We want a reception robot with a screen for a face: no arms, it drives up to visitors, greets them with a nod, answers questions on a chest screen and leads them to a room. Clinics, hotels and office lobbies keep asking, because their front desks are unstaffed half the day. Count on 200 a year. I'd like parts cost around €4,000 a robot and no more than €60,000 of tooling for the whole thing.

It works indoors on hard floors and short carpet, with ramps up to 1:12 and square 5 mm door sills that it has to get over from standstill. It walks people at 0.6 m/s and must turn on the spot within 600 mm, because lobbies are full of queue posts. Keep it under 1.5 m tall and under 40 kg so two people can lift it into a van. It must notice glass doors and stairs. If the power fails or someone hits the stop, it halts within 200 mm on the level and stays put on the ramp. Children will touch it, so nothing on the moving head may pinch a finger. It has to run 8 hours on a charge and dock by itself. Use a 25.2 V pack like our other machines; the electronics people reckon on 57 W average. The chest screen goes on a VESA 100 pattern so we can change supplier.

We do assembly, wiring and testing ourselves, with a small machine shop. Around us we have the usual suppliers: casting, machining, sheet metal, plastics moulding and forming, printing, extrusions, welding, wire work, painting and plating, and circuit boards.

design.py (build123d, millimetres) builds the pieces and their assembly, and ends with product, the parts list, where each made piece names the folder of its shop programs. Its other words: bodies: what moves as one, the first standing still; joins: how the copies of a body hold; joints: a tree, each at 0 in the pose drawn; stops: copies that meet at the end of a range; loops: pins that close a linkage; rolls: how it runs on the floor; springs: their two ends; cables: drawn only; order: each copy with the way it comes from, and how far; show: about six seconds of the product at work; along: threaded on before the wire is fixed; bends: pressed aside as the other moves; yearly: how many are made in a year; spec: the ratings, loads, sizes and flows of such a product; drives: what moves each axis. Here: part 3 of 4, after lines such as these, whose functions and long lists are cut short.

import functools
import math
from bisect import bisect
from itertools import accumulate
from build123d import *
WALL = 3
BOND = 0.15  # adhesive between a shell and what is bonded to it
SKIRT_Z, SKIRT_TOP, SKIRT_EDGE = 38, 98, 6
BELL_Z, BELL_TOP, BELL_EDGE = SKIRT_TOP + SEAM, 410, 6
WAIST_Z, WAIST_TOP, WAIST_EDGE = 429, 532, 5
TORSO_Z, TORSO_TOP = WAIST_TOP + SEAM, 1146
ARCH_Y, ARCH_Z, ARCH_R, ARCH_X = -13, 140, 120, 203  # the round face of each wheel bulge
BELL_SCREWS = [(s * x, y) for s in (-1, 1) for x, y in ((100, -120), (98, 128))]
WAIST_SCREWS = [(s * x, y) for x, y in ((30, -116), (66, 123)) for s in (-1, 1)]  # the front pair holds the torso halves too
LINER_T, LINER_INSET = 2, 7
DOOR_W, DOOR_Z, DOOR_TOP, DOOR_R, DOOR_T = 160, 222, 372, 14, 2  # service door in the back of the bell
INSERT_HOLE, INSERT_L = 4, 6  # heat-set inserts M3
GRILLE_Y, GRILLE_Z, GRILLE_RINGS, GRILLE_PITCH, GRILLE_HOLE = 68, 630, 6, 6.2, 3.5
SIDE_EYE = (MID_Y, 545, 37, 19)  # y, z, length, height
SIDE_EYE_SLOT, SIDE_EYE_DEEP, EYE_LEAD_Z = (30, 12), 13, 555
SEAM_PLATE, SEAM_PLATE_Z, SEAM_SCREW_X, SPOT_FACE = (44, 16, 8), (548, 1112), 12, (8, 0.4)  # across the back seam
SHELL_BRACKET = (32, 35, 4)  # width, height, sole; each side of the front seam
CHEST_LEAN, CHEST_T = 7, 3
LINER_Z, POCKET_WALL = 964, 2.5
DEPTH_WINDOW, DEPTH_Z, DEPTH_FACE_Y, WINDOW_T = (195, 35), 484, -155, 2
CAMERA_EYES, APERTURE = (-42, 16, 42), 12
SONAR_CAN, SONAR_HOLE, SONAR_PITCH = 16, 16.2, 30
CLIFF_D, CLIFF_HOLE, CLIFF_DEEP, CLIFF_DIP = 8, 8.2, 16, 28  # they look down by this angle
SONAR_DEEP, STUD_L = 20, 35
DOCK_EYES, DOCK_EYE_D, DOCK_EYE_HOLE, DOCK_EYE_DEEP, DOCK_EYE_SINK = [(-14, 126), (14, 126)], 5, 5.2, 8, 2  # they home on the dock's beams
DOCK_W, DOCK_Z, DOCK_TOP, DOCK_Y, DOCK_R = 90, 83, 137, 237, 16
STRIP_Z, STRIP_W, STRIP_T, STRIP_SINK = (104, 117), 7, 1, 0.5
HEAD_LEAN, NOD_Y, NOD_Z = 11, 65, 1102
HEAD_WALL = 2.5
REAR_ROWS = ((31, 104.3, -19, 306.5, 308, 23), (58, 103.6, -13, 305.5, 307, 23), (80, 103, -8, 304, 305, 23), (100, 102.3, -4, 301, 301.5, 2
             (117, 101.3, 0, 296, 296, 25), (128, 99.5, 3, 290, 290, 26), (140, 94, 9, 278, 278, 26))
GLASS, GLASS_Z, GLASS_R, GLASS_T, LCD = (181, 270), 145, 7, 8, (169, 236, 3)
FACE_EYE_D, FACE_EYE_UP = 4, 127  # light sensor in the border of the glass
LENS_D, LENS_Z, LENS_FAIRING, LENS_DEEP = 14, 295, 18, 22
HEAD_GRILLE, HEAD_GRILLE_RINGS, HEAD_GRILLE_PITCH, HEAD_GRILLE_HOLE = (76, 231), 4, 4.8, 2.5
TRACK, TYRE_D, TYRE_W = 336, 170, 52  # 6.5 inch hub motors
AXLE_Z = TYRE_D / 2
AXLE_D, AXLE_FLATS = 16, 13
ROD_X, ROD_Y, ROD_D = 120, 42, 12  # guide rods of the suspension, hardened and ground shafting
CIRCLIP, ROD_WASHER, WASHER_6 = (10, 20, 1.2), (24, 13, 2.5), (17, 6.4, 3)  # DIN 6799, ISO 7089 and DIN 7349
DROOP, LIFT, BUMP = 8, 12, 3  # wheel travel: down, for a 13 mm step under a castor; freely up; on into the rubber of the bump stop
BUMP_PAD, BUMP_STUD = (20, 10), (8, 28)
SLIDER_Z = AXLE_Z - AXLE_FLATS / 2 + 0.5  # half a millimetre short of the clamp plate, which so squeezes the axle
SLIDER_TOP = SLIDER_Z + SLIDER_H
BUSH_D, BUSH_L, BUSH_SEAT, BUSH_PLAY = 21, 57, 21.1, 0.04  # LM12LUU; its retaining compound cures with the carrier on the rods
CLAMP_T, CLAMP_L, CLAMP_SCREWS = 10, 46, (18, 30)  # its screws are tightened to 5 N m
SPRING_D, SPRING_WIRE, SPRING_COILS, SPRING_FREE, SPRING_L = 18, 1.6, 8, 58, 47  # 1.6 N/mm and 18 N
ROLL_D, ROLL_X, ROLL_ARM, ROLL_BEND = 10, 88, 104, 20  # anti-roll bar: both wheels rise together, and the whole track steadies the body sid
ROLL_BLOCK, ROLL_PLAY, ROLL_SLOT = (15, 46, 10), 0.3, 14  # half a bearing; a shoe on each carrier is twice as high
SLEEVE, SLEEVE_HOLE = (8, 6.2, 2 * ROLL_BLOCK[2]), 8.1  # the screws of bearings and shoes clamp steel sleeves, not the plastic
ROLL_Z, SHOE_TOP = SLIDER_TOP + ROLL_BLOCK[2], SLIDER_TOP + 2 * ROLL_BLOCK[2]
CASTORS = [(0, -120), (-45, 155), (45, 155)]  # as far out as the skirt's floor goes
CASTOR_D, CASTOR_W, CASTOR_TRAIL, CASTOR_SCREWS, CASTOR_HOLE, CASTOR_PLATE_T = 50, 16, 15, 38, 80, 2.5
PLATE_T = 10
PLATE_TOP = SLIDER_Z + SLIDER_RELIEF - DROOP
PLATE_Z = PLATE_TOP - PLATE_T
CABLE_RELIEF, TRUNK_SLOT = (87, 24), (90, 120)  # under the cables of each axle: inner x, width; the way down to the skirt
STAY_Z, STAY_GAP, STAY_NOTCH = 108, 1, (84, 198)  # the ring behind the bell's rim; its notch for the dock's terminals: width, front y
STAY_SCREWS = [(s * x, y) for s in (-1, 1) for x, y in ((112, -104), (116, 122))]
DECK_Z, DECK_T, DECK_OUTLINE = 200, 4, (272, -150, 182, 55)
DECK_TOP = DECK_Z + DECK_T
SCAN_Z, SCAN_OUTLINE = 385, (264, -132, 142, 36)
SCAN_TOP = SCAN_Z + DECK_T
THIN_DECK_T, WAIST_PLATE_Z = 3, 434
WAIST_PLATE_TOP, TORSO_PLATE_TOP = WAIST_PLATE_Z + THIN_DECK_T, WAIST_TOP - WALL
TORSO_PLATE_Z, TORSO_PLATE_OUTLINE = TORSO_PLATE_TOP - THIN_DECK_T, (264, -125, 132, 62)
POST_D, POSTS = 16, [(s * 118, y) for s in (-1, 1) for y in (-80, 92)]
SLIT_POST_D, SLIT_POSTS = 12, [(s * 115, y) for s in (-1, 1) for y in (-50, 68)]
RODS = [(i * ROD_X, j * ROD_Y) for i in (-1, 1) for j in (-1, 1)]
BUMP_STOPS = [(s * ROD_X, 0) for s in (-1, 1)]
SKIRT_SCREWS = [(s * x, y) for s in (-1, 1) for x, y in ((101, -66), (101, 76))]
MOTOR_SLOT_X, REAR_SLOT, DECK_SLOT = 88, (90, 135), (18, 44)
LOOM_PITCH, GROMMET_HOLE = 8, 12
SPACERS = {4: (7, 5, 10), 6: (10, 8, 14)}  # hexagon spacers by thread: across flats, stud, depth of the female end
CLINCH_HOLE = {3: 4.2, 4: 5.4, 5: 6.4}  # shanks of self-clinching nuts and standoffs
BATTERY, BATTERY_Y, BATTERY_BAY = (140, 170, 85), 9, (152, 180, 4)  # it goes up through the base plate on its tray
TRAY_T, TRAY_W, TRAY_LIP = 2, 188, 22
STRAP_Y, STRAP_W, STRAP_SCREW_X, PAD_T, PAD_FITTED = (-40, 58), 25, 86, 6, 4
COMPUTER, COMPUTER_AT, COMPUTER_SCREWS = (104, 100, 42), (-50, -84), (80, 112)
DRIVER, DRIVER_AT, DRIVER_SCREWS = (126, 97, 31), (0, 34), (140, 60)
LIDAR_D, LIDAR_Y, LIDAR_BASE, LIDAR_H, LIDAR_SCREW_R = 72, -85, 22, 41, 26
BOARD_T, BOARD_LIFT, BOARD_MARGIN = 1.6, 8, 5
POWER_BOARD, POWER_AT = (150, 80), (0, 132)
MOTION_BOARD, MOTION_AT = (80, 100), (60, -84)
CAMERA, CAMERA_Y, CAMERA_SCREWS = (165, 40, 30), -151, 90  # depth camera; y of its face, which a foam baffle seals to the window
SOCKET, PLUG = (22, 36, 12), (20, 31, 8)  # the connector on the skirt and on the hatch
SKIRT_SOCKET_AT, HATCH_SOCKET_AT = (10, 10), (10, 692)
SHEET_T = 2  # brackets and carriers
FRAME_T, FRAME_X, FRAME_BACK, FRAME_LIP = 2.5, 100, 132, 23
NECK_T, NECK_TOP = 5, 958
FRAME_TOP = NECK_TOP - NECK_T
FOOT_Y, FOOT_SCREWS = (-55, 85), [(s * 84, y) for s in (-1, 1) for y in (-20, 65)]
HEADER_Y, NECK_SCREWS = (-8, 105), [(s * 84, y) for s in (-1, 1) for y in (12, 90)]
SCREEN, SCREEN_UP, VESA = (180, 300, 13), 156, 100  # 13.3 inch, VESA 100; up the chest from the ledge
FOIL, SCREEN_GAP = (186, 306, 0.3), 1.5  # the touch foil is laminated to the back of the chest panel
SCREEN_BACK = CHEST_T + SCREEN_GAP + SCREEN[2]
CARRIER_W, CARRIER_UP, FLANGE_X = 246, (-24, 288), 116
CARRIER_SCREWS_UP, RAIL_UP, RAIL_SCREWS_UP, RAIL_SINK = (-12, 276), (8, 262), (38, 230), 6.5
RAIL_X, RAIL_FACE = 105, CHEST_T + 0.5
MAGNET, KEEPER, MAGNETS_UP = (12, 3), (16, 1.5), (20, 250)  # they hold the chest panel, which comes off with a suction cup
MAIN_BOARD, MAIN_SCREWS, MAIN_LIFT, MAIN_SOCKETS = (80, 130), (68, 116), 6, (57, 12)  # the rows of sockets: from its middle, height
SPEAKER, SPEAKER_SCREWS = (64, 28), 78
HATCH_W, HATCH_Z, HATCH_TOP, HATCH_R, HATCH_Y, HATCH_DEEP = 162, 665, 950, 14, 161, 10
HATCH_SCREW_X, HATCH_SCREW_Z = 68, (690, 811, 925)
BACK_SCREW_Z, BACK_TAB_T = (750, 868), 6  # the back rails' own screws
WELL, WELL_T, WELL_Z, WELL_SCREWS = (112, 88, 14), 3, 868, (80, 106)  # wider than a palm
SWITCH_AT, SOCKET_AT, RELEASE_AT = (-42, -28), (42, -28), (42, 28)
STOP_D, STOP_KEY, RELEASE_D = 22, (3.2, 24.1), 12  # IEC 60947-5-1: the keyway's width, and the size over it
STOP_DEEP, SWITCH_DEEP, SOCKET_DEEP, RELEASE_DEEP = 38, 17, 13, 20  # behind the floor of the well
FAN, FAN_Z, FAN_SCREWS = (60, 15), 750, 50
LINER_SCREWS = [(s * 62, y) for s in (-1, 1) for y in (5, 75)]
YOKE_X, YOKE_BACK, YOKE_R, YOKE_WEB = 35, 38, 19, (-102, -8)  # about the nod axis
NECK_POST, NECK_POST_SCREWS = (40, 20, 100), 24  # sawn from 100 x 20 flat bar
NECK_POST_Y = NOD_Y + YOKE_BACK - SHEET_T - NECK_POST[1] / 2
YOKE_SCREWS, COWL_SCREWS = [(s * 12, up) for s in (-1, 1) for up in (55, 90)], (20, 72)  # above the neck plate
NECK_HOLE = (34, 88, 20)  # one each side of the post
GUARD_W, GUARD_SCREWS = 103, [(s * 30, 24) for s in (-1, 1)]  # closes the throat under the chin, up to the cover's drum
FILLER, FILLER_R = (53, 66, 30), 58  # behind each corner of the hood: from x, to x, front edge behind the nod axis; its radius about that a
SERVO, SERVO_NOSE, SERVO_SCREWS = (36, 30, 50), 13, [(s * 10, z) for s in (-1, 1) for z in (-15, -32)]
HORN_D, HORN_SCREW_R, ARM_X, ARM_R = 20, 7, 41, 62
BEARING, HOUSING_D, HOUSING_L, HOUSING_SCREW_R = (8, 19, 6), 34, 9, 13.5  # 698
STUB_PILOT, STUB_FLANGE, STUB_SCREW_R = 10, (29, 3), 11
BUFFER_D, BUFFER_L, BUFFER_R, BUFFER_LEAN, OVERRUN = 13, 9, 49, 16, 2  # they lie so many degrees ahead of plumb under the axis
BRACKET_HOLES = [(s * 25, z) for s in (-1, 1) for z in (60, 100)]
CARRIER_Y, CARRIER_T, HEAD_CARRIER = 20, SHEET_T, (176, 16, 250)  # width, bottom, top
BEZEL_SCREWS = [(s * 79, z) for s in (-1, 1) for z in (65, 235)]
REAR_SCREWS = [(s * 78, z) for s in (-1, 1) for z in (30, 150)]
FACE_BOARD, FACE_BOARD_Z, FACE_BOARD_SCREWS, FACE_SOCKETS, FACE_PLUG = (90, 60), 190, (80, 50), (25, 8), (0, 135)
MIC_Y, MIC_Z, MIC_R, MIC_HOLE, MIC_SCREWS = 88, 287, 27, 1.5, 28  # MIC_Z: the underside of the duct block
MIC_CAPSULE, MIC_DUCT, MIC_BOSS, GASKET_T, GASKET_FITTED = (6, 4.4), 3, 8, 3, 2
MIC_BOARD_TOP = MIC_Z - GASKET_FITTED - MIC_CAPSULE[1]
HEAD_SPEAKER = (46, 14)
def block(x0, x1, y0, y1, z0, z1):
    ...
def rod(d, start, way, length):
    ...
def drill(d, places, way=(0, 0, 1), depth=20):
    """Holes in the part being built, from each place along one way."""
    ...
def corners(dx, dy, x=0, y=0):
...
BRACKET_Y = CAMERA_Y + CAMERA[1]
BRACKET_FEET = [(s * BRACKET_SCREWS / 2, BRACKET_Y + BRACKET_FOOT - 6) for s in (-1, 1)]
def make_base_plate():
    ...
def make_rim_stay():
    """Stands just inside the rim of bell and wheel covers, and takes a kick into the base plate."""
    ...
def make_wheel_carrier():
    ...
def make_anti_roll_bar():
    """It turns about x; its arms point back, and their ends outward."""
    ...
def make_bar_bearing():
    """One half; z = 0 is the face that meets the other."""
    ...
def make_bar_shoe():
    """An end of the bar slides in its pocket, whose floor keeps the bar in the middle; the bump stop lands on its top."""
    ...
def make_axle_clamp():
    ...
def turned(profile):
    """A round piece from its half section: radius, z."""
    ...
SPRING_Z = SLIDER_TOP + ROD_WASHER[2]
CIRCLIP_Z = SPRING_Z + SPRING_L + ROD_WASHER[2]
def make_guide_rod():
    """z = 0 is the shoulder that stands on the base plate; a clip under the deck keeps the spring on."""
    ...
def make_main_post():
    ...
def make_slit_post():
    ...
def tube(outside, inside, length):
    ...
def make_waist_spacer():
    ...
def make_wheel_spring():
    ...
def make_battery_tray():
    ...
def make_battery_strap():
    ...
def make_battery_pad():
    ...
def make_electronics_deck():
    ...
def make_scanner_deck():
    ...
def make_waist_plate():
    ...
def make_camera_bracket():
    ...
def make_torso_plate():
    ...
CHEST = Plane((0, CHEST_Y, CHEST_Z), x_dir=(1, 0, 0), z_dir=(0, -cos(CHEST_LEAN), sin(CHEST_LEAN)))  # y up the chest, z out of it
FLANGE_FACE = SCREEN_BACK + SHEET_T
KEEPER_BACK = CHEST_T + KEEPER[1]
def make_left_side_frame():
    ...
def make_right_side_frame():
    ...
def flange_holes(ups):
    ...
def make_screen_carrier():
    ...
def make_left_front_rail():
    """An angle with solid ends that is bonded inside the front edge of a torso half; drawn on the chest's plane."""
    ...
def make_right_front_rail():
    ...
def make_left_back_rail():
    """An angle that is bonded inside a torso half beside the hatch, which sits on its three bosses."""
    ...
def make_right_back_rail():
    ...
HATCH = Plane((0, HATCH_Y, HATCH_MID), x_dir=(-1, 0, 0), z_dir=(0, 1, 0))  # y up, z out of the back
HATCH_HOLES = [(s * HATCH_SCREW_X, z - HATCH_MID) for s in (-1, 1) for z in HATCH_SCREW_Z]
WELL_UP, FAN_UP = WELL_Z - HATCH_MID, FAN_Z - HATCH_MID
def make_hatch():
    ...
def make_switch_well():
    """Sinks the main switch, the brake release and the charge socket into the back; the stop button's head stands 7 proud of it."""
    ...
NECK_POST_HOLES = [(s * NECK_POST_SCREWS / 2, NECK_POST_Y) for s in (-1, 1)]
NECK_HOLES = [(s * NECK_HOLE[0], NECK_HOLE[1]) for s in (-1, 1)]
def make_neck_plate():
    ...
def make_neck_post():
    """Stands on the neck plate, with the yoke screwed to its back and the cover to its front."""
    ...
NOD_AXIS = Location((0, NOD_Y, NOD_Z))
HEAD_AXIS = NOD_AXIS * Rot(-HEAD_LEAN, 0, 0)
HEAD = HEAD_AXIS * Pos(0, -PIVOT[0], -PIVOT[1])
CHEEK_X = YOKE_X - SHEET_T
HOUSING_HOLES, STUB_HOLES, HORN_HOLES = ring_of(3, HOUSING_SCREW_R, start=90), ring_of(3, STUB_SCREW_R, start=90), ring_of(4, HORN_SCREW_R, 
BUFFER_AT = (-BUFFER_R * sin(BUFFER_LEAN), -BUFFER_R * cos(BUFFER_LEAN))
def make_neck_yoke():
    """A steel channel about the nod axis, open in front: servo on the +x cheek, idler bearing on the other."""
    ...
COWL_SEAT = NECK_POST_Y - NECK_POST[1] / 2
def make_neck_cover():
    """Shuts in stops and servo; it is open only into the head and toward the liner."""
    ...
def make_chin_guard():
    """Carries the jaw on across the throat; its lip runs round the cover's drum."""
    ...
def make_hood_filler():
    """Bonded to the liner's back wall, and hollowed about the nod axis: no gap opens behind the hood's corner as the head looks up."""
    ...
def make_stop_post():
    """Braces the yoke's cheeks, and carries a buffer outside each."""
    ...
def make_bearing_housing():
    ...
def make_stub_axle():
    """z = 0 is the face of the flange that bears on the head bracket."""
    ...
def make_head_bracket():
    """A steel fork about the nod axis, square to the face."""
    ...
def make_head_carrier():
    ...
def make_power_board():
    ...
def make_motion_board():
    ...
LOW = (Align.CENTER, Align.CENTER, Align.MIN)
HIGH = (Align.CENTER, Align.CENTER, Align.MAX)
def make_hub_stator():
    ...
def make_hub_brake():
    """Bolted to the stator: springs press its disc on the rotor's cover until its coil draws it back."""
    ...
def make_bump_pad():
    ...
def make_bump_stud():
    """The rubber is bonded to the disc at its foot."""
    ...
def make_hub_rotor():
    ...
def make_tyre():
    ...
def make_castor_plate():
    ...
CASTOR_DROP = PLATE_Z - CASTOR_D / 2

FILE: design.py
def make_castor_fork():
    """It trails toward +y."""
    with BuildPart() as fork:
        add(rod(36, (0, 0, -10), (0, 0, 1), 3.9))
        with BuildSketch(Plane.YZ.offset(CASTOR_W / 2 + 1), Plane.YZ.offset(-CASTOR_W / 2 - 3)):
            Polygon((-13, -9), (CASTOR_TRAIL - 6, -CASTOR_DROP - 4), (CASTOR_TRAIL + 7, -CASTOR_DROP), (CASTOR_TRAIL + 4, -20), (13, -9), align=None)
            with Locations((CASTOR_TRAIL, -CASTOR_DROP)):
                Circle(8)
        extrude(amount=2)
        add(rod(6, (-CASTOR_W / 2 - 5, CASTOR_TRAIL, -CASTOR_DROP), (1, 0, 0), CASTOR_W + 10))
        drill(8.1, [(0, 0, -11)], depth=6)
    return fork.part


def make_castor_wheel():
    with BuildPart() as wheel:
        Cylinder(CASTOR_D / 2, CASTOR_W)
        fillet(wheel.edges().filter_by(GeomType.CIRCLE), 4)
        Cylinder(7, CASTOR_W + 1.6)
        Hole(3.05)
    return wheel.part


def cased(w, d, h, r):
    with BuildPart() as case:
        with BuildSketch():
            RectangleRounded(w, d, r)
        extrude(amount=h)
    return case.part


def make_battery():
    with BuildPart() as pack:
        Box(*BATTERY, align=LOW)
        fillet(pack.edges(), 5)
    return pack.part


def finned_unit(size, screws):
    """A case with cooling ribs on a flanged base."""
    w, d, h = size
    with BuildPart() as unit:
        add(cased(max(w, screws[0] + 10), max(d, screws[1] + 10), 3, 3))
        add(cased(w, d, h, 4))
        with Locations((0, 0, h)):
            with GridLocations(8, 0, int(w / 8) - 2, 1):
                Box(4, d - 24, 6, align=HIGH, mode=Mode.SUBTRACT)
        drill(4.5, corners(*screws), depth=4)
    return unit.part


def make_computer():
    return finned_unit(COMPUTER, (COMPUTER_SCREWS[0], COMPUTER_SCREWS[1]))


def make_wheel_driver():
    return finned_unit(DRIVER, DRIVER_SCREWS)


def make_scanner_base():
    with BuildPart() as base:
        Cylinder(LIDAR_D / 2, LIDAR_BASE, align=LOW)
        drill(3, [(x, y - LIDAR_Y) for x, y in LIDAR_HOLES], depth=9)
    return base.part


def make_scanner_head():
    with BuildPart() as head:
        Cylinder(LIDAR_D / 2 - 2, LIDAR_H - LIDAR_BASE, align=LOW)
        fillet(head.edges().sort_by(Axis.Z)[-1], 4)
    return head.part


def make_cliff_sensor():
    r = CLIFF_D / 2
    return turned([(0, -CLIFF_DEEP), (r, -CLIFF_DEEP), (r, -0.4), (r - 0.4, 0), (r - 1.2, 0), (r - 1.2, -0.5), (0, -0.5)])


def make_sonar():
    """Two cans that look along z, on their board."""
    with BuildPart() as sonar:
        add(Pos(0, 0, -15.6) * cased(SONAR_PITCH + 18, 18, 1.6, 2))
        add(block(-5, 5, -2.5, 2.5, -SONAR_DEEP, -15))
        add([rod(SONAR_CAN, (s * SONAR_PITCH / 2, 0, -14), (0, 0, 1), 14) for s in (-1, 1)])
        drill(SONAR_CAN - 3, [(s * SONAR_PITCH / 2, 0, -0.6) for s in (-1, 1)])
    return sonar.part


def make_dock_eye():
    return turned([(0, -DOCK_EYE_DEEP), (DOCK_EYE_D / 2, -DOCK_EYE_DEEP), (DOCK_EYE_D / 2, 0), (1.5, 1.2), (0, 1.5)])


def make_side_eye():
    with BuildPart() as eye:
        with BuildSketch(Plane.XY.offset(0.6)):
            RectangleRounded(*SIDE_EYE[2:], 7)
        extrude(amount=4, taper=15)
        with BuildSketch(Plane.XY.offset(0.6)):
            SlotOverall(SIDE_EYE_SLOT[0] - 0.4, SIDE_EYE_SLOT[1] - 0.4)
        extrude(amount=-SIDE_EYE_DEEP)
    return eye.part


def make_depth_camera():
    """Its back lies on y = 0."""
    w, d, h = CAMERA
    with BuildPart() as camera:
        with BuildSketch(Plane.XZ):
            SlotOverall(w, h)
        extrude(amount=d)
        drill(11, [(x, -d - 1, 0) for x in CAMERA_EYES], (0, 1, 0), 2)
        drill(3, [(s * CAMERA_SCREWS / 2, -8, 0) for s in (-1, 1)], (0, 1, 0))
    return camera.part


def make_chest_screen():
    with BuildPart() as screen:
        add(cased(*SCREEN, 3))
        drill(4, corners(VESA, VESA), depth=8)
    return screen.part


def module(size, screws, chip, sockets, row):
    """A bought circuit board with its processor and two rows of sockets."""
    with BuildPart() as board:
        add(cased(*size, BOARD_T, 3))
        add(cased(*chip, 0.5))
        add([Pos(0, s * sockets[0]) * cased(*row, sockets[1], 0.5) for s in (-1, 1)])
        drill(3.2, corners(*screws), depth=3)
    return board.part


def make_main_board():
    return module(MAIN_BOARD, MAIN_SCREWS, (40, 40, 13), MAIN_SOCKETS, (52, 14))


def make_face_board():
    return module(FACE_BOARD, FACE_BOARD_SCREWS, (24, 24, 6), FACE_SOCKETS, (56, 8))


def make_microphone_ring():
    with BuildPart() as ring:
        Cylinder(MIC_R + 6, BOARD_T, align=LOW)
        add([rod(MIC_CAPSULE[0], (x, y, BOARD_T), (0, 0, 1), MIC_CAPSULE[1]) for x, y in ring_of(6, MIC_R)])
        drill(3.2, corners(MIC_SCREWS, MIC_SCREWS))
    return ring.part


def make_speaker():
    size, depth = SPEAKER
    with BuildPart() as speaker:
        add(cased(size, size, depth, 8))
        add(cased(16, SPEAKER_SCREWS + 12, 3, 5))
        add(Solid.make_cone(10, 27, 9, Plane((0, 0, depth - 9))), mode=Mode.SUBTRACT)
        drill(4.5, [(0, s * SPEAKER_SCREWS / 2) for s in (-1, 1)])
    return speaker.part


def make_head_speaker():
    """z = 0 is its adhesive rim."""
    r, depth = HEAD_SPEAKER[0] / 2, HEAD_SPEAKER[1]
    return turned([(0, -depth), (r - 3, -depth), (r, 3 - depth), (r, 0), (r - 2.5, 0), (r - 3, -1.5), (7, -5), (0, -3)])


def make_fan():
    size, depth = FAN
    with BuildPart() as fan:
        add(cased(size, size, depth, 4) - rod(size - 3, (0, 0, 0), (0, 0, 1), depth))
        add(rod(24, (0, 0, 0), (0, 0, 1), depth - 2))
        add([Rot(0, 0, a) * block(-size / 2 + 1, size / 2 - 1, -1.5, 1.5, 0, 2) for a in (0, 90)])
        add([Rot(0, 0, 360 * k / 7) * Pos(19, 0, depth / 2 + 0.5) * Rot(35, 0, 0) * block(-8.5, 8, -6, 6, -0.5, 0.5) for k in range(7)])
        drill(3.4, corners(FAN_SCREWS, FAN_SCREWS))
    return fan.part


def make_stop_button():
    """z = 0 is the panel's face; a lug in the keyway takes the twist that releases it."""
    with BuildPart() as button:
        add(turned([(0, -STOP_DEEP), (10, -STOP_DEEP), (10, -14), (STOP_D / 2, -14), (STOP_D / 2, 0), (14.5, 0), (14.5, 6), (8, 7), (8, 13), (20, 14), (20, 19), (14, 22.5), (0, 24)]))
        add(block(-1.5, 1.5, 0, STOP_D / 2 + 1.6, -2, 0))
    return button.part


def make_release_button():
    r = RELEASE_D / 2
    return turned([(0, -RELEASE_DEEP), (4, -RELEASE_DEEP), (4, -14), (r, -14), (r, 0), (7.5, 0), (7, 2), (4.5, 2), (4.5, 4), (0, 4.5)])


def make_main_switch():
    with BuildPart() as switch:
        Box(19, 12.7, 11, align=HIGH)
        Box(21, 15, 2, align=LOW)
        add(block(-3.9, 3.9, -2.4, 2.4, -SWITCH_DEEP, -11))
        with BuildSketch(Plane.XZ):  # barbs that snap behind the panel
            Polygon((-10.1, -WELL_T), (-9.5, -9), (9.5, -9), (10.1, -WELL_T), align=None)
        extrude(amount=3, both=True)
        with BuildSketch(Plane.XZ):
            Polygon((-8.3, 2), (8.3, 2), (8.3, 5), (-8.3, 3), align=None)
        extrude(amount=5, both=True)
    return switch.part


def make_charge_socket():
    return turned([(0, -SOCKET_DEEP), (3.25, -SOCKET_DEEP), (3.25, -8), (4, -8), (4, 0), (5, 0), (5, 2), (2.8, 2), (2.8, -6), (0, -6)])


def make_servo_case():
    """The output points along +x from x = 0."""
    length, width, height = SERVO
    with BuildPart() as case:
        add(block(-length, 0, -width / 2, width / 2, SERVO_NOSE - height, SERVO_NOSE))
        fillet(case.edges().filter_by(Axis.X), 3)
        drill(8.1, [(1, 0, 0)], (-1, 0, 0), 11.2)
        drill(3, [(1, y, z) for y, z in SERVO_SCREWS], (-1, 0, 0), 7)
    return case.part


HORN_T = ARM_X - CHEEK_X


def make_servo_horn():
    with BuildPart() as horn:
        add(turned([(0, -10), (4, -10), (4, 0.2), (HORN_D / 2, 0.2), (HORN_D / 2, HORN_T), (0, HORN_T)]))
        drill(3, [(x, y, HORN_T - 6) for x, y in HORN_HOLES])
    return horn.part


def make_buffer():
    return turned([(3.2, 0), (BUFFER_D / 2, 0), (BUFFER_D / 2, BUFFER_L - 0.5), (BUFFER_D / 2 - 0.5, BUFFER_L), (3.2, BUFFER_L)])


def grommet(sheet, hole=GROMMET_HOLE):
    """Push-in type; z = 0 is the face of the sheet."""
    bore, groove = hole / 2 - 2.5, hole / 2
    return turned([(bore, 2), (groove + 1, 2), (groove + 2, 0), (groove, 0), (groove, -sheet), (groove + 0.8, -sheet), (groove - 0.8, -sheet - 2), (bore, -sheet - 2)])


def long_grommet(sheet, hole):
    """The same for a slot."""
    with BuildPart() as ring:
        for grow, z, height in ((2, 0, 1.5), (0, -sheet, sheet), (0.6, -sheet - 1, 1)):
            with BuildSketch(Plane.XY.offset(z)):
                add(hole)
                if grow:
                    offset(amount=grow)
            extrude(amount=height)
        with BuildSketch(Plane.XY.offset(2)):
            add(hole)
            offset(amount=-1.5)
        extrude(amount=-sheet - 4, mode=Mode.SUBTRACT)
    return ring.part


CLIP_REACH = 4.5


def make_cable_clip():
    """Its base lies on y = 0, and the cable runs along z."""
    with BuildPart() as clip:
        with BuildSketch():
            Rectangle(16, 1.5, align=(Align.CENTER, Align.MIN))
            with Locations((0, CLIP_REACH)):
                Circle(4.2)
                Circle(3, mode=Mode.SUBTRACT)
                Rectangle(4, 6, align=(Align.CENTER, Align.MIN), mode=Mode.SUBTRACT)
        extrude(amount=6, both=True)
    return clip.part

def make_cover_socket():
    """Its adhesive base lies on z = 0, and it opens toward +x."""
    (length, width, height), (reach, across, thick) = SOCKET, PLUG
    with BuildPart() as socket:
        add(block(-length, 0, -width / 2, width / 2, 0, height))
        add(block(-reach / 2, 0, -across / 2 - 0.1, across / 2 + 0.1, (height - thick) / 2 - 0.1, (height + thick) / 2 + 0.1), mode=Mode.SUBTRACT)
    return socket.part


def make_cover_plug():
    height, (reach, across, thick) = SOCKET[2], PLUG
    with BuildPart() as plug:
        add(block(-reach / 2, reach / 2, -across / 2, across / 2, (height - thick) / 2, (height + thick) / 2))
        add([block(2, 4, -3, 3, height / 2, height + 1), block(-6, 9, -3, 3, height + 0.2, height + 1.4)])  # latch
    return plug.part


LUG_T, LUG_L = 0.8, 14


def make_ring_terminal():
    """Its barrel points along -x."""
    with BuildPart() as lug:
        with BuildSketch():
            Circle(3)
            Rectangle(LUG_L, 3, align=(Align.MAX, Align.CENTER))
            Circle(1.6, mode=Mode.SUBTRACT)
        extrude(amount=LUG_T)
        add(rod(4.4, (-LUG_L, 0, 2.2), (1, 0, 0), 8))
    return lug.part


def make_face_housing():
    with BuildPart() as housing:
        add(cased(*GLASS, GLASS_T - BOND, GLASS_R))
        chamfer(housing.faces().sort_by(Axis.Z)[0].edges(), 1)  # clears the round corner of the bezel's tray
        add(Pos(0, 0, GLASS_T - BOND - LCD[2]) * cased(LCD[0] + 2, LCD[1] + 2, LCD[2], 2), mode=Mode.SUBTRACT)
        drill(FACE_EYE_D, [(0, FACE_EYE_UP, GLASS_T - 1)])
    return housing.part


def make_face_lcd():
    return cased(*LCD, 1)


def make_head_camera():
    return turned([(0, -LENS_DEEP), (LENS_D / 2 - 1, -LENS_DEEP), (LENS_D / 2 - 1, -5), (LENS_D / 2, -5), (LENS_D / 2, 0.5), (4.5, 0.5), (4, 0), (2.5, 0.6), (0, 0.9)])


# ================================================================ Standard parts

def hexagon(across_flats, height):
    with BuildPart() as bar:
        with BuildSketch():
            RegularPolygon(across_flats / 2, 6, major_radius=False)
        extrude(amount=height)
    return bar.part


@functools.cache
def cap_screw(d, length):
    """ISO 4762"""
    head, key = {3: (5.5, 2.5), 4: (7, 3), 5: (8.5, 4), 6: (10, 5)}[d]
    with BuildPart() as screw:
        add(turned([(0, -length), (d * 0.4, -length), (d / 2, d * 0.1 - length), (d / 2, 0), (head / 2, 0), (head / 2, d * 0.9), (head / 2 - d * 0.1, d), (0, d)]))
        add(Pos(0, 0, d / 2) * hexagon(key, d), mode=Mode.SUBTRACT)
    return screw.part


@functools.cache
def button_screw(d, length):
    """ISO 7380"""
    head, key = {3: (5.7, 2), 4: (7.6, 2.5), 5: (9.5, 3), 6: (10.5, 4)}[d]
    with BuildPart() as screw:
        add(turned([(0, -length), (d * 0.4, -length), (d / 2, d * 0.1 - length), (d / 2, 0), (head / 2, 0), (head / 2, d * 0.08), (d * 0.75, d * 0.35), (d * 0.4, d * 0.55), (0, d * 0.55)]))
        add(Pos(0, 0, d * 0.2) * hexagon(key, d), mode=Mode.SUBTRACT)
    return screw.part


@functools.cache
def clinch_nut(d):
    body, height, shank = {3: (6.3, 1.5), 4: (7.9, 2), 5: (8.7, 2)}[d] + (CLINCH_HOLE[d],)
    return turned([(d / 2, -0.9), (shank / 2, -0.9), (shank / 2, 0), (body / 2, 0), (body / 2, height), (d / 2, height)])


def clinch_standoff(length):
    return tube(CLINCH_HOLE[3], 3, length)


def nut(d, across_flats, height):
    return hexagon(across_flats, height) - rod(d, (0, 0, 0), (0, 0, 1), height)


def lock_nut():
    """ISO 10511, M3"""
    return nut(3, 5.5, 2.4) + turned([(1.5, 2.4), (2.6, 2.4), (2.2, 4), (1.5, 4)])


def circlip():
    """DIN 6799, open toward +x."""
    groove, outside, thick = CIRCLIP
    return tube(outside, groove, thick) - block(0, outside, -0.425 * groove, 0.425 * groove, 0, thick)


def disc(d, thick):
    return turned([(0, 0), (d / 2, 0), (d / 2, thick), (0, thick)])


def heat_set_insert():
    return turned([(1.5, -INSERT_L), (INSERT_HOLE / 2, -INSERT_L), (INSERT_HOLE / 2, 0), (1.5, 0)])


def hex_spacer(d, length):
    """Female at z = length, with a stud below z = 0."""
    flats, stud, depth = SPACERS[d]
    with BuildPart() as spacer:
        add(hexagon(flats, length))
        add(rod(d, (0, 0, -stud), (0, 0, 1), stud))
        drill(d, [(0, 0, length - depth)])
    return spacer.part


# ================================================================ Where the copies stand

UP, DOWN, AHEAD, ASTERN = (0, 0, 1), (0, 0, -1), (0, -1, 0), (0, 1, 0)
HERE = Location()
SIDES = (-1, 1)  # the robot's right, then its left


def facing(point, way):
    return Plane(point, z_dir=way).location


def level(places, z, way=UP):
    return [facing((x, y, z), way) for x, y in places]


def on(frame, places):
    frame = frame.location if isinstance(frame, Plane) else frame
    return [frame * place for place in places]


def sideways(s, x, y, z):
    """z points out of the robot's side s, y up."""
    return Plane((s * x, y, z), x_dir=(0, s, 0), z_dir=(s, 0, 0)).location


def in_head(places, depth, way):
    return on(HEAD, [facing((x, depth, z), way) for x, z in places])


def on_axis(frame, places, x, s):
    return on(frame, [facing((x, y, z), (s, 0, 0)) for y, z in places])


WHEELS = [sideways(s, TRACK / 2, 0, AXLE_Z) for s in SIDES]
CASTOR_TURNS = [Pos(x, y, PLATE_Z) * Rot(0, 0, 180 * (y < 0)) for x, y in CASTORS]
CLAMP_Z, BATTERY_Z = AXLE_Z - AXLE_FLATS / 2 - CLAMP_T, PLATE_Z - TRAY_T
BOARD_Z = DECK_TOP + BOARD_LIFT
SPEAKERS = [sideways(s, FRAME_X, GRILLE_Y, GRILLE_Z) for s in SIDES]
SPEAKER_HOLES = [(0, k * SPEAKER_SCREWS / 2) for k in SIDES]
SIDE_EYES = [sideways(s, skin_at(SIDE_EYE[1] - SIDE_EYE[3] / 2, y=SIDE_EYE[0])[0].X - 0.5, *SIDE_EYE[:2]) for s in SIDES]
WELL_PLACE = HATCH.location * Pos(0, WELL_UP, -WALL)
WELL_FLOOR = WELL_PLACE * Pos(0, 0, -WELL[2])
FAN_PLACE = HATCH.location * Pos(0, FAN_UP, -WALL - FAN[1])
MAIN_PLACE = CHEST.location * Pos(0, SCREEN_UP, -FLANGE_FACE - MAIN_LIFT) * Rot(0, 180, 0)
HEAD_FRONT = HEAD * Plane((0, 0, 0), x_dir=(1, 0, 0), z_dir=AHEAD).location  # y up the face, z out of it
FACE_BOARD_Y = CARRIER_Y + CARRIER_T + MAIN_LIFT
FACE_PLACE = HEAD_FRONT * Pos(0, FACE_BOARD_Z, -FACE_BOARD_Y) * Rot(0, 180, 0)
M3_NUT = 2.4
HEAD_LANE, NECK_LANE = -13, NECK_POST[0] / 2 + CLIP_REACH
ROLL_SEAT, SHOE_PLACES = ROLL_Z - ROLL_BLOCK[2], [(s * ROD_X + x, y) for s in SIDES for x, y in SHOE_HOLES]
SKIRT_FLOOR = SKIRT_Z + WALL
SKIRT_SOCKET = Pos(*SKIRT_SOCKET_AT, SKIRT_FLOOR)
HATCH_SOCKET = Plane((HATCH_SOCKET_AT[0], HATCH_Y - WALL, HATCH_SOCKET_AT[1]), x_dir=(1, 0, 0), z_dir=AHEAD).location
# The skirt's leads run over its floor in pairs, from the socket to a clip at the end of each run: left front, middle, right front, right rear, left rear
FLOOR_RUNS = [[(-28, -2), (-28, -66), (66, -66), (100, -105)], [(-50, 4), (-50, -112)], [(-62, 10), (-100, -105)], [(-56, 16), (-104, 108)], [(-28, 22), (-28, 96), (102, 96)]]
DOCK_INSIDE = [skin_at(z, x=0, back=True, inset=WALL + 0.1)[0].Y for z in STRIP_Z]
MIC_PLACE = HEAD * Pos(0, MIC_Y, MIC_BOARD_TOP - BOARD_T)
HEAD_SIDE, HEAD_SIDE_BEHIND = (row_at(REAR_ROWS, HEAD_GRILLE[0] + dy)[0] - HEAD_WALL - BOND for dy in (0, 1))
CHEST_MAGNETS = flange_holes(MAGNETS_UP)

PLACES = {
    "Castor screw": level(CASTOR_HOLES, PLATE_Z - CASTOR_PLATE_T, DOWN),
    "Cliff sensor": [p.location for p in cliff_places()],
    "Cable clip": [Plane((-NECK_POST[0] / 2, NECK_POST_Y, NECK_TOP + NECK_POST[2] - 8), x_dir=ASTERN, z_dir=UP).location,
                   *(Plane((x1, y1, SKIRT_FLOOR), x_dir=(y0 - y1, x1 - x0, 0), z_dir=(x1 - x0, y1 - y0, 0)).location for *_, (x0, y0), (x1, y1) in FLOOR_RUNS)],
    "Bar spacer": level(ROLL_HOLES, PLATE_TOP),
    "Bar bearing": [Pos(x, y, ROLL_Z) * Rot(0, turn, 0) for turn in (180, 0) for x, y in ROLL_BEARINGS],
    "Bar screw": level(ROLL_HOLES, ROLL_Z + ROLL_BLOCK[2]),
    "Shoe screw": level(SHOE_PLACES, SHOE_TOP), "Screw sleeve": level(SHOE_PLACES + ROLL_HOLES, ROLL_SEAT),
    "Stay spacer": level(STAY_SCREWS, PLATE_TOP),
    "Stay screw": level(STAY_SCREWS, STAY_Z + THIN_DECK_T),
    "Skirt spacer": level(SKIRT_SCREWS, PLATE_Z, DOWN),
    "Skirt screw": level(SKIRT_SCREWS, SKIRT_Z, DOWN),
    "Strap screw": level(STRAP_HOLES, BATTERY_Z - TRAY_T, DOWN),
    "Guide bush": level(RODS, SLIDER_TOP - BUSH_L - 0.5),
    "Spring washer": level(RODS, SLIDER_TOP) + level(RODS, SPRING_Z + SPRING_L),
    "Rod clip": [Pos(x, y, CIRCLIP_Z) for x, y in RODS],
    "Bump nut": level(BUMP_STOPS, DECK_Z, DOWN) + level(BUMP_STOPS, DECK_TOP),
    "Clamp screw": level([p for s in SIDES for p in corners(*CLAMP_SCREWS, s * ROD_X, 0)], CLAMP_Z, DOWN),
    "Rod washer": level(RODS, PLATE_Z, DOWN) + level(RODS, DECK_TOP),
    "Rod screw": level(RODS, PLATE_Z - WASHER_6[2], DOWN) + level(RODS, DECK_TOP + WASHER_6[2]),
    "Post foot screw": level(POSTS, PLATE_Z, DOWN),
    "Post screw": level(POSTS, SCAN_TOP) + level(SLIT_POSTS, SCAN_Z, DOWN),
    "Board standoff": level(BOARD_HOLES, DECK_Z),
    "Board screw": level(BOARD_HOLES, BOARD_Z + BOARD_T),
    "Unit screw": level(UNIT_HOLES, DECK_TOP + 3),
    "Scanner screw": level(LIDAR_HOLES, SCAN_Z, DOWN),
    "Bell spacer": level(BELL_SCREWS, SCAN_TOP),
    "Bell screw": level(BELL_SCREWS, BELL_TOP + LINER_T),
    "Dock stud": [facing((0, DOCK_Y - STRIP_SINK + STRIP_T, z), AHEAD) for z in STRIP_Z],
    "Dock nut": [facing((0, y - step, z), AHEAD) for step in (0, M3_NUT + LUG_T) for y, z in zip(DOCK_INSIDE, STRIP_Z)],
    "Ring terminal": [Plane((0, y - M3_NUT, z), x_dir=(1, 0, 0), z_dir=AHEAD).location for y, z in zip(DOCK_INSIDE, STRIP_Z)],
    "Dock eye": [facing((x, DOCK_Y - DOCK_EYE_SINK, z), ASTERN) for x, z in DOCK_EYES],
    "Door insert": [p.offset(-DOOR_T - 0.1).location for p in door_screws()],
    "Door screw": [p.location for p in door_screws()],
    "Loom grommet": [Pos(0, 0, z) for z in (WAIST_PLATE_TOP, TORSO_PLATE_TOP)],
    "Deck grommet": [Pos(x, y, DECK_TOP) for x, y in DECK_SLOTS],
    "Bracket nut": level(BRACKET_FEET, WAIST_PLATE_Z, DOWN),
    "Camera screw": [facing((s * CAMERA_SCREWS / 2, BRACKET_Y + SHEET_T, DEPTH_Z), ASTERN) for s in SIDES],
    "Bracket screw": level(BRACKET_FEET, WAIST_PLATE_TOP + SHEET_T),
    "Waist bolt": level(SLIT_POSTS, TORSO_PLATE_TOP),
    "Ring nut": level(WAIST_SCREWS, TORSO_PLATE_Z, DOWN),
    "Ring screw": level(WAIST_SCREWS[2:], WAIST_TOP),
    "Shell bracket screw": level(WAIST_SCREWS[:2], TORSO_Z + SHELL_BRACKET[2]),
    "Seam insert": [facing((s * SEAM_SCREW_X, torso_wall_at(z, SEAM_SCREW_X, True, WALL).Y - 0.2, z), ASTERN) for s in SIDES for z in SEAM_PLATE_Z],
    "Seam screw": [facing((s * SEAM_SCREW_X, seam_screw_seat(z), z), ASTERN) for s in SIDES for z in SEAM_PLATE_Z],
    "Back rail screw": [facing((s * HATCH_SCREW_X, FRAME_BACK + BACK_TAB_T, z), ASTERN) for s in SIDES for z in BACK_SCREW_Z],
    "Window lens": [facing((x, DEPTH_FACE_Y + WINDOW_T, DEPTH_Z), AHEAD) for x in CAMERA_EYES],
    "Foot nut": level(FOOT_SCREWS, TORSO_PLATE_Z, DOWN),
    "Foot screw": level(FOOT_SCREWS, TORSO_PLATE_TOP + FRAME_T),
    "Frame nut": [place for s in SIDES for place in (
        *level([p for p in NECK_SCREWS if p[0] * s > 0], FRAME_TOP - FRAME_T, DOWN),
        *(facing((s * HATCH_SCREW_X, FRAME_BACK - FRAME_T, z), AHEAD) for z in HATCH_SCREW_Z + BACK_SCREW_Z),
        *on(CHEST, level([(s * FLANGE_X, up) for up in CARRIER_SCREWS_UP + RAIL_SCREWS_UP], -FLANGE_FACE - FRAME_T, DOWN)),
        *on(SPEAKERS[s > 0], level(SPEAKER_HOLES, -FRAME_T, DOWN)))],
    "Frame grommet": [sideways(s, FRAME_X, SIDE_EYE[0], EYE_LEAD_Z) for s in SIDES],
    "Speaker screw": [place for speaker in SPEAKERS for place in on(speaker, level(SPEAKER_HOLES, 3))],
    "Main standoff": on(CHEST, level(corners(*MAIN_SCREWS, 0, SCREEN_UP), -SCREEN_BACK, DOWN)),
    "Main board screw": on(MAIN_PLACE, level(corners(*MAIN_SCREWS), BOARD_T)),
    "Screen screw": on(CHEST, level(corners(VESA, VESA, 0, SCREEN_UP), -FLANGE_FACE, DOWN)),
    "Carrier screw": on(CHEST, level(flange_holes(CARRIER_SCREWS_UP), -SCREEN_BACK)),
    "Rail screw": on(CHEST, level(flange_holes(RAIL_SCREWS_UP), -RAIL_FACE - RAIL_SINK)),
    "Panel magnet": on(CHEST, level(CHEST_MAGNETS, -KEEPER_BACK - MAGNET[1])),
    "Panel keeper": on(CHEST, level(CHEST_MAGNETS, -KEEPER_BACK)),
    "Neck screw": level(NECK_SCREWS, NECK_TOP),
    "Neck post screw": level(NECK_POST_HOLES, FRAME_TOP, DOWN),
    "Liner screw": level(LINER_SCREWS, NECK_TOP + POCKET_WALL),
    "Neck grommet": level(NECK_HOLES, NECK_TOP),
    "Yoke screw": [facing((x, NOD_Y + YOKE_BACK, NECK_TOP + up), ASTERN) for x, up in YOKE_SCREWS],
    "Neck cover insert": [facing((0, COWL_SEAT, NECK_TOP + up), ASTERN) for up in COWL_SCREWS],
    "Neck cover screw": [facing((0, COWL_SEAT + NECK_POST[1], NECK_TOP + up), ASTERN) for up in COWL_SCREWS],
    "Hood filler": [NOD_AXIS * Pos(s * (FILLER[0] + FILLER[1]) / 2, 0, 0) for s in SIDES],
    "Guard insert": in_head(GUARD_SCREWS, CARRIER_Y + CARRIER_T, AHEAD),
    "Guard screw": in_head(GUARD_SCREWS, CARRIER_Y, AHEAD),
    "Nod buffer": [place for s in SIDES for place in on_axis(NOD_AXIS, [BUFFER_AT], s * YOKE_X, s)],
    "Buffer screw": [place for s in SIDES for place in on_axis(NOD_AXIS, [BUFFER_AT], s * (YOKE_X + BUFFER_L), s)],
    "Servo screw": on_axis(NOD_AXIS, SERVO_SCREWS, YOKE_X, 1),
    "Housing screw": on_axis(NOD_AXIS, HOUSING_HOLES, -YOKE_X, -1),
    "Horn screw": on_axis(HEAD_AXIS, HORN_HOLES, ARM_X + SHEET_T, 1),
    "Stub screw": on_axis(HEAD_AXIS, STUB_HOLES, -ARM_X - SHEET_T - STUB_FLANGE[1], -1),
    "Stub nut": on_axis(HEAD_AXIS, STUB_HOLES, -ARM_X, 1),
    "Head bracket nut": in_head(BRACKET_HOLES, CARRIER_Y + CARRIER_T + SHEET_T, ASTERN),
    "Head nut": in_head(REAR_SCREWS, CARRIER_Y, AHEAD),
    "Bezel insert": in_head(BEZEL_SCREWS, CARRIER_Y, ASTERN),
    "Head screw": in_head(BEZEL_SCREWS, CARRIER_Y + CARRIER_T, ASTERN) + in_head(REAR_SCREWS, CARRIER_Y + CARRIER_T + HEAD_WALL, ASTERN),
    "Head carrier screw": in_head(BRACKET_HOLES, CARRIER_Y, AHEAD),
    "Head standoff": in_head(corners(*FACE_BOARD_SCREWS, 0, FACE_BOARD_Z), CARRIER_Y, ASTERN),
    "Head board screw": in_head(corners(*FACE_BOARD_SCREWS, 0, FACE_BOARD_Z), FACE_BOARD_Y + BOARD_T, ASTERN) + on(HEAD, level(MIC_HOLES, MIC_BOARD_TOP - BOARD_T, DOWN)),
    "Duct insert": on(HEAD, level(MIC_HOLES, MIC_BOARD_TOP, DOWN)),
    "Head speaker": on(HEAD, [facing((s * HEAD_SIDE, *HEAD_GRILLE), (s, HEAD_SIDE - HEAD_SIDE_BEHIND, 0)) for s in SIDES]),
    "Hatch screw": on(HATCH, level(HATCH_HOLES, 0)),
    "Well insert": on(WELL_PLACE, level(corners(*WELL_SCREWS), 0)),
    "Well screw": on(WELL_PLACE, level(corners(*WELL_SCREWS), WALL)),
    "Fan screw": on(FAN_PLACE, level(corners(FAN_SCREWS, FAN_SCREWS), FAN[1] + WALL)),
    "Fan nut": on(FAN_PLACE, level(corners(FAN_SCREWS, FAN_SCREWS), 0, DOWN)),
}


def placed(name, piece):
    return [place * piece for place in PLACES[name]]


def each(places, piece):
    return [place * piece for place in places]


if __name__ == "__main__":
    assembly = Compound(children=[
        Pos(0, 0, PLATE_Z) * make_base_plate(),  # Base plate-1
        *each([Pos(x, y, PLATE_Z) for x, y in CASTORS], make_castor_plate()),  # Castor plate
        *each(CASTOR_TURNS, make_castor_fork()),  # Castor fork
        *each([turn * facing((0, CASTOR_TRAIL, -CASTOR_DROP), (1, 0, 0)) for turn in CASTOR_TURNS], make_castor_wheel()),  # Castor wheel
        *placed("Castor screw", button_screw(5, 8)),  # Castor screw
        *placed("Skirt spacer", hex_spacer(4, PLATE_Z - SKIRT_FLOOR)),  # Skirt spacer
        Pos(0, BATTERY_Y, BATTERY_Z - TRAY_T) * make_battery_tray(),  # Battery tray-1
        Pos(0, BATTERY_Y, BATTERY_Z) * make_battery(),  # Battery-1
        *each([Pos(0, y, BATTERY_Z + BATTERY[2] + PAD_FITTED - PAD_T) for y in STRAP_Y], make_battery_pad()),  # Battery pad
        *each([Pos(0, y, BATTERY_Z) for y in STRAP_Y], make_battery_strap()),  # Battery strap
        *placed("Strap screw", button_screw(4, 10)),  # Strap screw
        *each([Pos(s * ROD_X, 0, SLIDER_Z) for s in SIDES], make_wheel_carrier()),  # Wheel carrier
        *placed("Guide bush", tube(BUSH_D, ROD_D + BUSH_PLAY, BUSH_L)),  # Guide bush
        *each(WHEELS, make_hub_stator()),  # Hub motor stator
        *each(WHEELS, make_hub_brake()),  # Hub motor brake
        *each(WHEELS, make_hub_rotor()),  # Hub motor rotor
        *each(WHEELS, make_tyre()),  # Tyre
        *each([Pos(s * ROD_X, 0, CLAMP_Z) for s in SIDES], make_axle_clamp()),  # Axle clamp
        *placed("Clamp screw", cap_screw(6, 25)),  # Clamp screw
        *placed("Bar spacer", hex_spacer(6, ROLL_SEAT - PLATE_TOP)),  # Bar spacer
        *placed("Bar bearing", make_bar_bearing()),  # Bar bearing
        Pos(0, -ROLL_ARM, ROLL_Z) * make_anti_roll_bar(),  # Anti-roll bar-1
        *each([Pos(s * ROD_X, 0, ROLL_Z) * Rot(0, 0, 180 * (s < 0)) for s in SIDES], make_bar_shoe()),  # Bar shoe
        *placed("Screw sleeve", tube(*SLEEVE)),  # Screw sleeve
        *placed("Bar screw", button_screw(6, 30)),  # Bar screw
        *placed("Shoe screw", button_screw(6, 30)),  # Shoe screw
        *placed("Stay spacer", hex_spacer(6, STAY_Z - PLATE_TOP)),  # Stay spacer
        Pos(0, 0, STAY_Z) * make_rim_stay(),  # Rim stay-1
        *placed("Stay screw", button_screw(6, 12)),  # Stay screw
        Pos(*TRUNK_SLOT, PLATE_TOP) * long_grommet(PLATE_T, slots([(0, 0)], *DECK_SLOT)),  # Plate grommet-1
        *each(level(RODS, SPRING_Z), make_wheel_spring()),  # Wheel spring
        *placed("Spring washer", tube(*ROD_WASHER)),  # Spring washer
        *placed("Rod clip", circlip()),  # Rod clip
        *each(level(RODS, PLATE_TOP), make_guide_rod()),  # Guide rod
        *placed("Rod washer", tube(*WASHER_6)),  # Rod washer
        *placed("Rod screw", cap_screw(6, 16)),  # Rod screw
        *each(level(POSTS, PLATE_TOP), make_main_post()),  # Main post
        *placed("Post foot screw", cap_screw(6, 20)),  # Post foot screw
        *placed("Post screw", cap_screw(6, 16)),  # Post screw
        Pos(0, 0, DECK_Z) * make_electronics_deck(),  # Electronics deck-1
        *each(level(BUMP_STOPS, SHOE_TOP + LIFT + BUMP_PAD[1]), make_bump_stud()),  # Bump stop stud
        *each(level(BUMP_STOPS, SHOE_TOP + LIFT), make_bump_pad()),  # Bump stop rubber
        *placed("Bump nut", nut(8, 13, 6.8)),  # Bump nut
        *placed("Deck grommet", long_grommet(DECK_T, slots([(0, 0)], *DECK_SLOT))),  # Deck grommet
        *placed("Board standoff", clinch_standoff(DECK_T + BOARD_LIFT)),  # Board standoff
        Pos(*POWER_AT, BOARD_Z) * make_power_board(),  # Power board-1
        Pos(*MOTION_AT, BOARD_Z) * make_motion_board(),  # Motion board-1
        *placed("Board screw", button_screw(3, 6)),  # Board screw
        Pos(*COMPUTER_AT, DECK_TOP) * make_computer(),  # Navigation computer-1
        Pos(*DRIVER_AT, DECK_TOP) * make_wheel_driver(),  # Wheel driver-1
        *placed("Unit screw", button_screw(4, 8)),  # Unit screw
        Pos(0, 0, SCAN_Z) * make_scanner_deck(),  # Scanner deck-1
        Pos(0, 0, SCAN_TOP) * long_grommet(DECK_T, loom_slot()),  # Scanner deck grommet-1
        *each(level(SLIT_POSTS, SCAN_TOP), make_slit_post()),  # Slit post
        Pos(0, LIDAR_Y, SCAN_TOP) * make_scanner_base(),  # Lidar base-1
        Pos(0, LIDAR_Y, SCAN_TOP + LIDAR_BASE) * make_scanner_head(),  # Lidar head-1
        *placed("Scanner screw", button_screw(3, 10)),  # Scanner screw
        *placed("Bell spacer", hex_spacer(4, BELL_TOP - WALL - SCAN_TOP)),  # Bell spacer
        HERE * make_skirt(),  # Skirt-1
        *placed("Skirt screw", button_screw(4, 10)),  # Skirt screw
        *each([p.location for p in sonar_places()], make_sonar()),  # Ultrasonic sensor
        *placed("Cliff sensor", make_cliff_sensor()),  # Cliff sensor
        *each([SKIRT_SOCKET, HATCH_SOCKET], make_cover_socket()),  # Cover socket
        *each([SKIRT_SOCKET, HATCH_SOCKET], make_cover_plug()),  # Cover plug
        HERE * make_bell(),  # Bell-1
        *each([sideways(s, ARCH_X + 0.05, ARCH_Y, ARCH_Z) for s in SIDES], make_wheel_cover()),  # Wheel cover
        HERE * make_sonar_window(),  # Sonar window-1
        HERE * make_dock_block(),  # Dock block-1
        *placed("Dock eye", make_dock_eye()),  # Dock eye
        HERE * make_door_frame(),  # Door frame-1
        *placed("Door insert", heat_set_insert()),  # Door insert
        HERE * make_service_door(),  # Service door-1
        *placed("Door screw", button_screw(3, 8)),  # Door screw
        *each([Pos(0, 0, z) for z in STRIP_Z], make_dock_strip()),  # Dock strip
        *placed("Dock stud", rod(3, (0, 0, 0), UP, STUD_L)),  # Dock stud
        *placed("Dock nut", nut(3, 5.5, M3_NUT)),  # Dock nut
        *placed("Ring terminal", make_ring_terminal()),  # Ring terminal
        Pos(0, 0, BELL_TOP) * make_slit_liner(),  # Slit liner-1
        *placed("Bell screw", button_screw(4, 12)),  # Bell screw
        Pos(0, 0, WAIST_PLATE_Z) * make_waist_plate(),  # Waist plate-1
        *placed("Loom grommet", long_grommet(THIN_DECK_T, loom_slot())),  # Loom grommet
        *placed("Bracket nut", clinch_nut(4)),  # Bracket nut
        Pos(0, BRACKET_Y, WAIST_PLATE_TOP) * make_camera_bracket(),  # Camera bracket-1
        Pos(0, BRACKET_Y, DEPTH_Z) * make_depth_camera(),  # Depth camera-1
        Plane((0, CAMERA_Y, DEPTH_Z), x_dir=(1, 0, 0), z_dir=AHEAD) * Pos(0, 0, GASKET_FITTED - GASKET_T) * make_camera_baffle(),  # Camera baffle-1
        *placed("Camera screw", button_screw(3, 8)),  # Camera screw
        *placed("Bracket screw", button_screw(4, 8)),  # Bracket screw
        *each(level(SLIT_POSTS, WAIST_PLATE_TOP), make_waist_spacer()),  # Waist spacer
        Pos(0, 0, TORSO_PLATE_Z) * make_torso_plate(),  # Torso plate-1
        *placed("Ring nut", clinch_nut(4)),  # Ring nut
        *placed("Foot nut", clinch_nut(5)),  # Foot nut
        *placed("Waist bolt", cap_screw(6, 110)),  # Waist bolt
        HERE * make_waist_ring(),  # Waist ring-1
        *placed("Ring screw", button_screw(4, 10)),  # Ring screw
        HERE * make_window_surround(),  # Window surround-1
        Plane((0, DEPTH_FACE_Y + WINDOW_T, DEPTH_Z), x_dir=(1, 0, 0), z_dir=AHEAD) * make_camera_window(),  # Camera window-1

        *placed("Window lens", make_window_lens()),  # Window lens
        HERE * make_right_side_frame(),  # Right side frame-1
        HERE * make_left_side_frame(),  # Left side frame-1
        *placed("Frame nut", clinch_nut(4)),  # Frame nut
        *placed("Foot screw", cap_screw(5, 10)),  # Foot screw
        *placed("Frame grommet", grommet(FRAME_T)),  # Frame grommet
        *each(SPEAKERS, make_speaker()),  # Speaker
        *placed("Speaker screw", button_screw(4, 10)),  # Speaker screw
        CHEST.location * Pos(0, 0, -FLANGE_FACE) * make_screen_carrier(),  # Screen carrier-1
        *placed("Main standoff", clinch_standoff(SHEET_T + MAIN_LIFT)),  # Main standoff
        MAIN_PLACE * make_main_board(),  # Main board-1
        *placed("Main board screw", button_screw(3, 6)),  # Main board screw
        CHEST.location * Pos(0, SCREEN_UP, -SCREEN_BACK) * make_chest_screen(),  # Chest screen-1
        *placed("Screen screw", button_screw(4, 8)),  # Screen screw
        *placed("Carrier screw", button_screw(4, 8)),  # Carrier screw
        Pos(0, 0, FRAME_TOP) * make_neck_plate(),  # Neck plate-1
        *placed("Neck grommet", grommet(NECK_T, NECK_HOLE[2])),  # Neck grommet
        Pos(0, NECK_POST_Y, NECK_TOP) * make_neck_post(),  # Neck post-1
        *placed("Neck post screw", cap_screw(6, 16)),  # Neck post screw
        *placed("Cable clip", make_cable_clip()),  # Cable clip
        *placed("Neck screw", button_screw(4, 10)),  # Neck screw
        HERE * make_right_torso_half(),  # Right torso half-1
        HERE * make_left_torso_half(),  # Left torso half-1
        CHEST * make_right_front_rail(),  # Right front rail-1
        CHEST * make_left_front_rail(),  # Left front rail-1
        HERE * make_right_back_rail(),  # Right back rail-1
        HERE * make_left_back_rail(),  # Left back rail-1
        *placed("Back rail screw", button_screw(4, 12)),  # Back rail screw
        HERE * make_right_shell_bracket(),  # Right shell bracket-1
        HERE * make_left_shell_bracket(),  # Left shell bracket-1
        *placed("Shell bracket screw", button_screw(4, 16)),  # Shell bracket screw
        HERE * make_lower_seam_plate(),  # Lower seam plate-1
        HERE * make_upper_seam_plate(),  # Upper seam plate-1
        *placed("Seam insert", heat_set_insert()),  # Seam insert
        *placed("Seam screw", button_screw(3, 8)),  # Seam screw
        *placed("Panel magnet", disc(*MAGNET)),  # Panel magnet
        *each(SIDE_EYES, make_side_eye()),  # Side range sensor
        *placed("Rail screw", button_screw(4, 16)),  # Rail screw
        HERE * make_chest_panel(),  # Chest panel-1
        *placed("Panel keeper", disc(*KEEPER)),  # Panel keeper
        CHEST.location * Pos(0, FOIL[1] / 2, -CHEST_T - FOIL[2]) * cased(*FOIL, 3),  # Touch foil-1
        HERE * make_neck_liner(),  # Neck liner-1
        *placed("Liner screw", button_screw(4, 8)),  # Liner screw
        *placed("Hood filler", make_hood_filler()),  # Hood filler
        NOD_AXIS * make_neck_cover(),  # Neck cover-1
        *placed("Neck cover insert", heat_set_insert()),  # Neck cover insert
        *placed("Neck cover screw", button_screw(3, 25)),  # Neck cover screw
        NOD_AXIS * make_neck_yoke(),  # Neck yoke-1
        NOD_AXIS * Pos(CHEEK_X, 0, 0) * make_servo_case(),  # Nod servo-1
        HEAD_AXIS * sideways(1, CHEEK_X, 0, 0) * make_servo_horn(),  # Servo horn-1
        *placed("Servo screw", button_screw(3, 6)),  # Servo screw
        NOD_AXIS * sideways(1, -CHEEK_X, 0, 0) * make_bearing_housing(),  # Bearing housing-1
        NOD_AXIS * sideways(1, 0.1 - CHEEK_X, 0, 0) * tube(BEARING[1], 11.6, BEARING[2]),  # Bearing outer ring-1
        HEAD_AXIS * sideways(1, 0.1 - CHEEK_X, 0, 0) * tube(11.5, BEARING[0], BEARING[2]),  # Bearing inner ring-1
        *placed("Housing screw", button_screw(3, 8)),  # Housing screw
        HEAD_AXIS * make_head_bracket(),  # Head bracket-1
        *placed("Horn screw", button_screw(3, 6)),  # Horn screw
        HEAD_AXIS * sideways(1, -ARM_X - SHEET_T, 0, 0) * make_stub_axle(),  # Stub axle-1
        *placed("Stub screw", button_screw(3, 8)),  # Stub screw
        *placed("Stub nut", clinch_nut(3)),  # Stub nut
        *placed("Head bracket nut", clinch_nut(4)),  # Head bracket nut
        NOD_AXIS * sideways(1, -CHEEK_X, *BUFFER_AT) * make_stop_post(),  # Stop post-1
        *placed("Nod buffer", make_buffer()),  # Nod buffer
        *placed("Buffer screw", button_screw(6, 20)),  # Buffer screw
        HEAD * make_head_carrier(),  # Head carrier-1
        HEAD * make_chin_guard(),  # Chin guard-1
        *placed("Guard insert", heat_set_insert()),  # Guard insert
        *placed("Guard screw", button_screw(3, 8)),  # Guard screw
        *placed("Head nut", clinch_nut(3)),  # Head nut
        *placed("Head standoff", clinch_standoff(CARRIER_T + MAIN_LIFT)),  # Head standoff
        FACE_PLACE * make_face_board(),  # Face board-1
        HEAD * make_microphone_duct(),  # Microphone duct-1
        *placed("Duct insert", heat_set_insert()),  # Duct insert
        HEAD * Pos(0, MIC_Y, MIC_Z - GASKET_T) * make_microphone_gasket(),  # Microphone gasket-1
        MIC_PLACE * make_microphone_ring(),  # Microphone ring-1
        *placed("Head speaker", make_head_speaker()),  # Head speaker
        *placed("Head board screw", button_screw(3, 6)),  # Head board screw
        *placed("Head carrier screw", button_screw(4, 8)),  # Head carrier screw
        HEAD * make_head_rear_shell(),  # Head rear shell-1
        HEAD * make_head_bezel(),  # Head bezel-1
        *placed("Bezel insert", heat_set_insert()),  # Bezel insert
        *placed("Head screw", button_screw(3, 8)),  # Head screw
        HEAD_FRONT * Pos(0, LENS_Z, 0) * make_head_camera(),  # Head camera-1
        HEAD_FRONT * Pos(0, GLASS_Z, BOND - GLASS_T) * make_face_housing(),  # Face display frame-1
        HEAD_FRONT * Pos(0, GLASS_Z, -LCD[2]) * make_face_lcd(),  # Face display panel-1
        *placed("Yoke screw", button_screw(5, 12)),  # Yoke screw
        HATCH * make_hatch(),  # Hatch-1
        WELL_PLACE * make_switch_well(),  # Switch well-1
        *placed("Well insert", heat_set_insert()),  # Well insert
        *placed("Well screw", button_screw(3, 8)),  # Well screw
        WELL_FLOOR * make_stop_button(),  # Emergency stop button-1
        WELL_FLOOR * facing((0, 0, -WELL_T), DOWN) * nut(STOP_D, 27, 5),  # Button nut-1
        WELL_FLOOR * Pos(SWITCH_AT) * Rot(0, 0, 90) * make_main_switch(),  # Main switch-1
        WELL_FLOOR * Pos(SOCKET_AT) * make_charge_socket(),  # Charge socket-1
        WELL_FLOOR * facing((*SOCKET_AT, -WELL_T), DOWN) * nut(8, 13, 4),  # Socket nut-1
        WELL_FLOOR * Pos(RELEASE_AT) * make_release_button(),  # Brake release button-1
        WELL_FLOOR * facing((*RELEASE_AT, -WELL_T), DOWN) * nut(RELEASE_D, 18, 6),  # Release nut-1
        FAN_PLACE * make_fan(),  # Fan-1
        *placed("Fan screw", button_screw(3, 25)),  # Fan screw
        *placed("Fan nut", lock_nut()),  # Fan nut
        *placed("Hatch screw", button_screw(4, 35)),  # Hatch screw
    ])
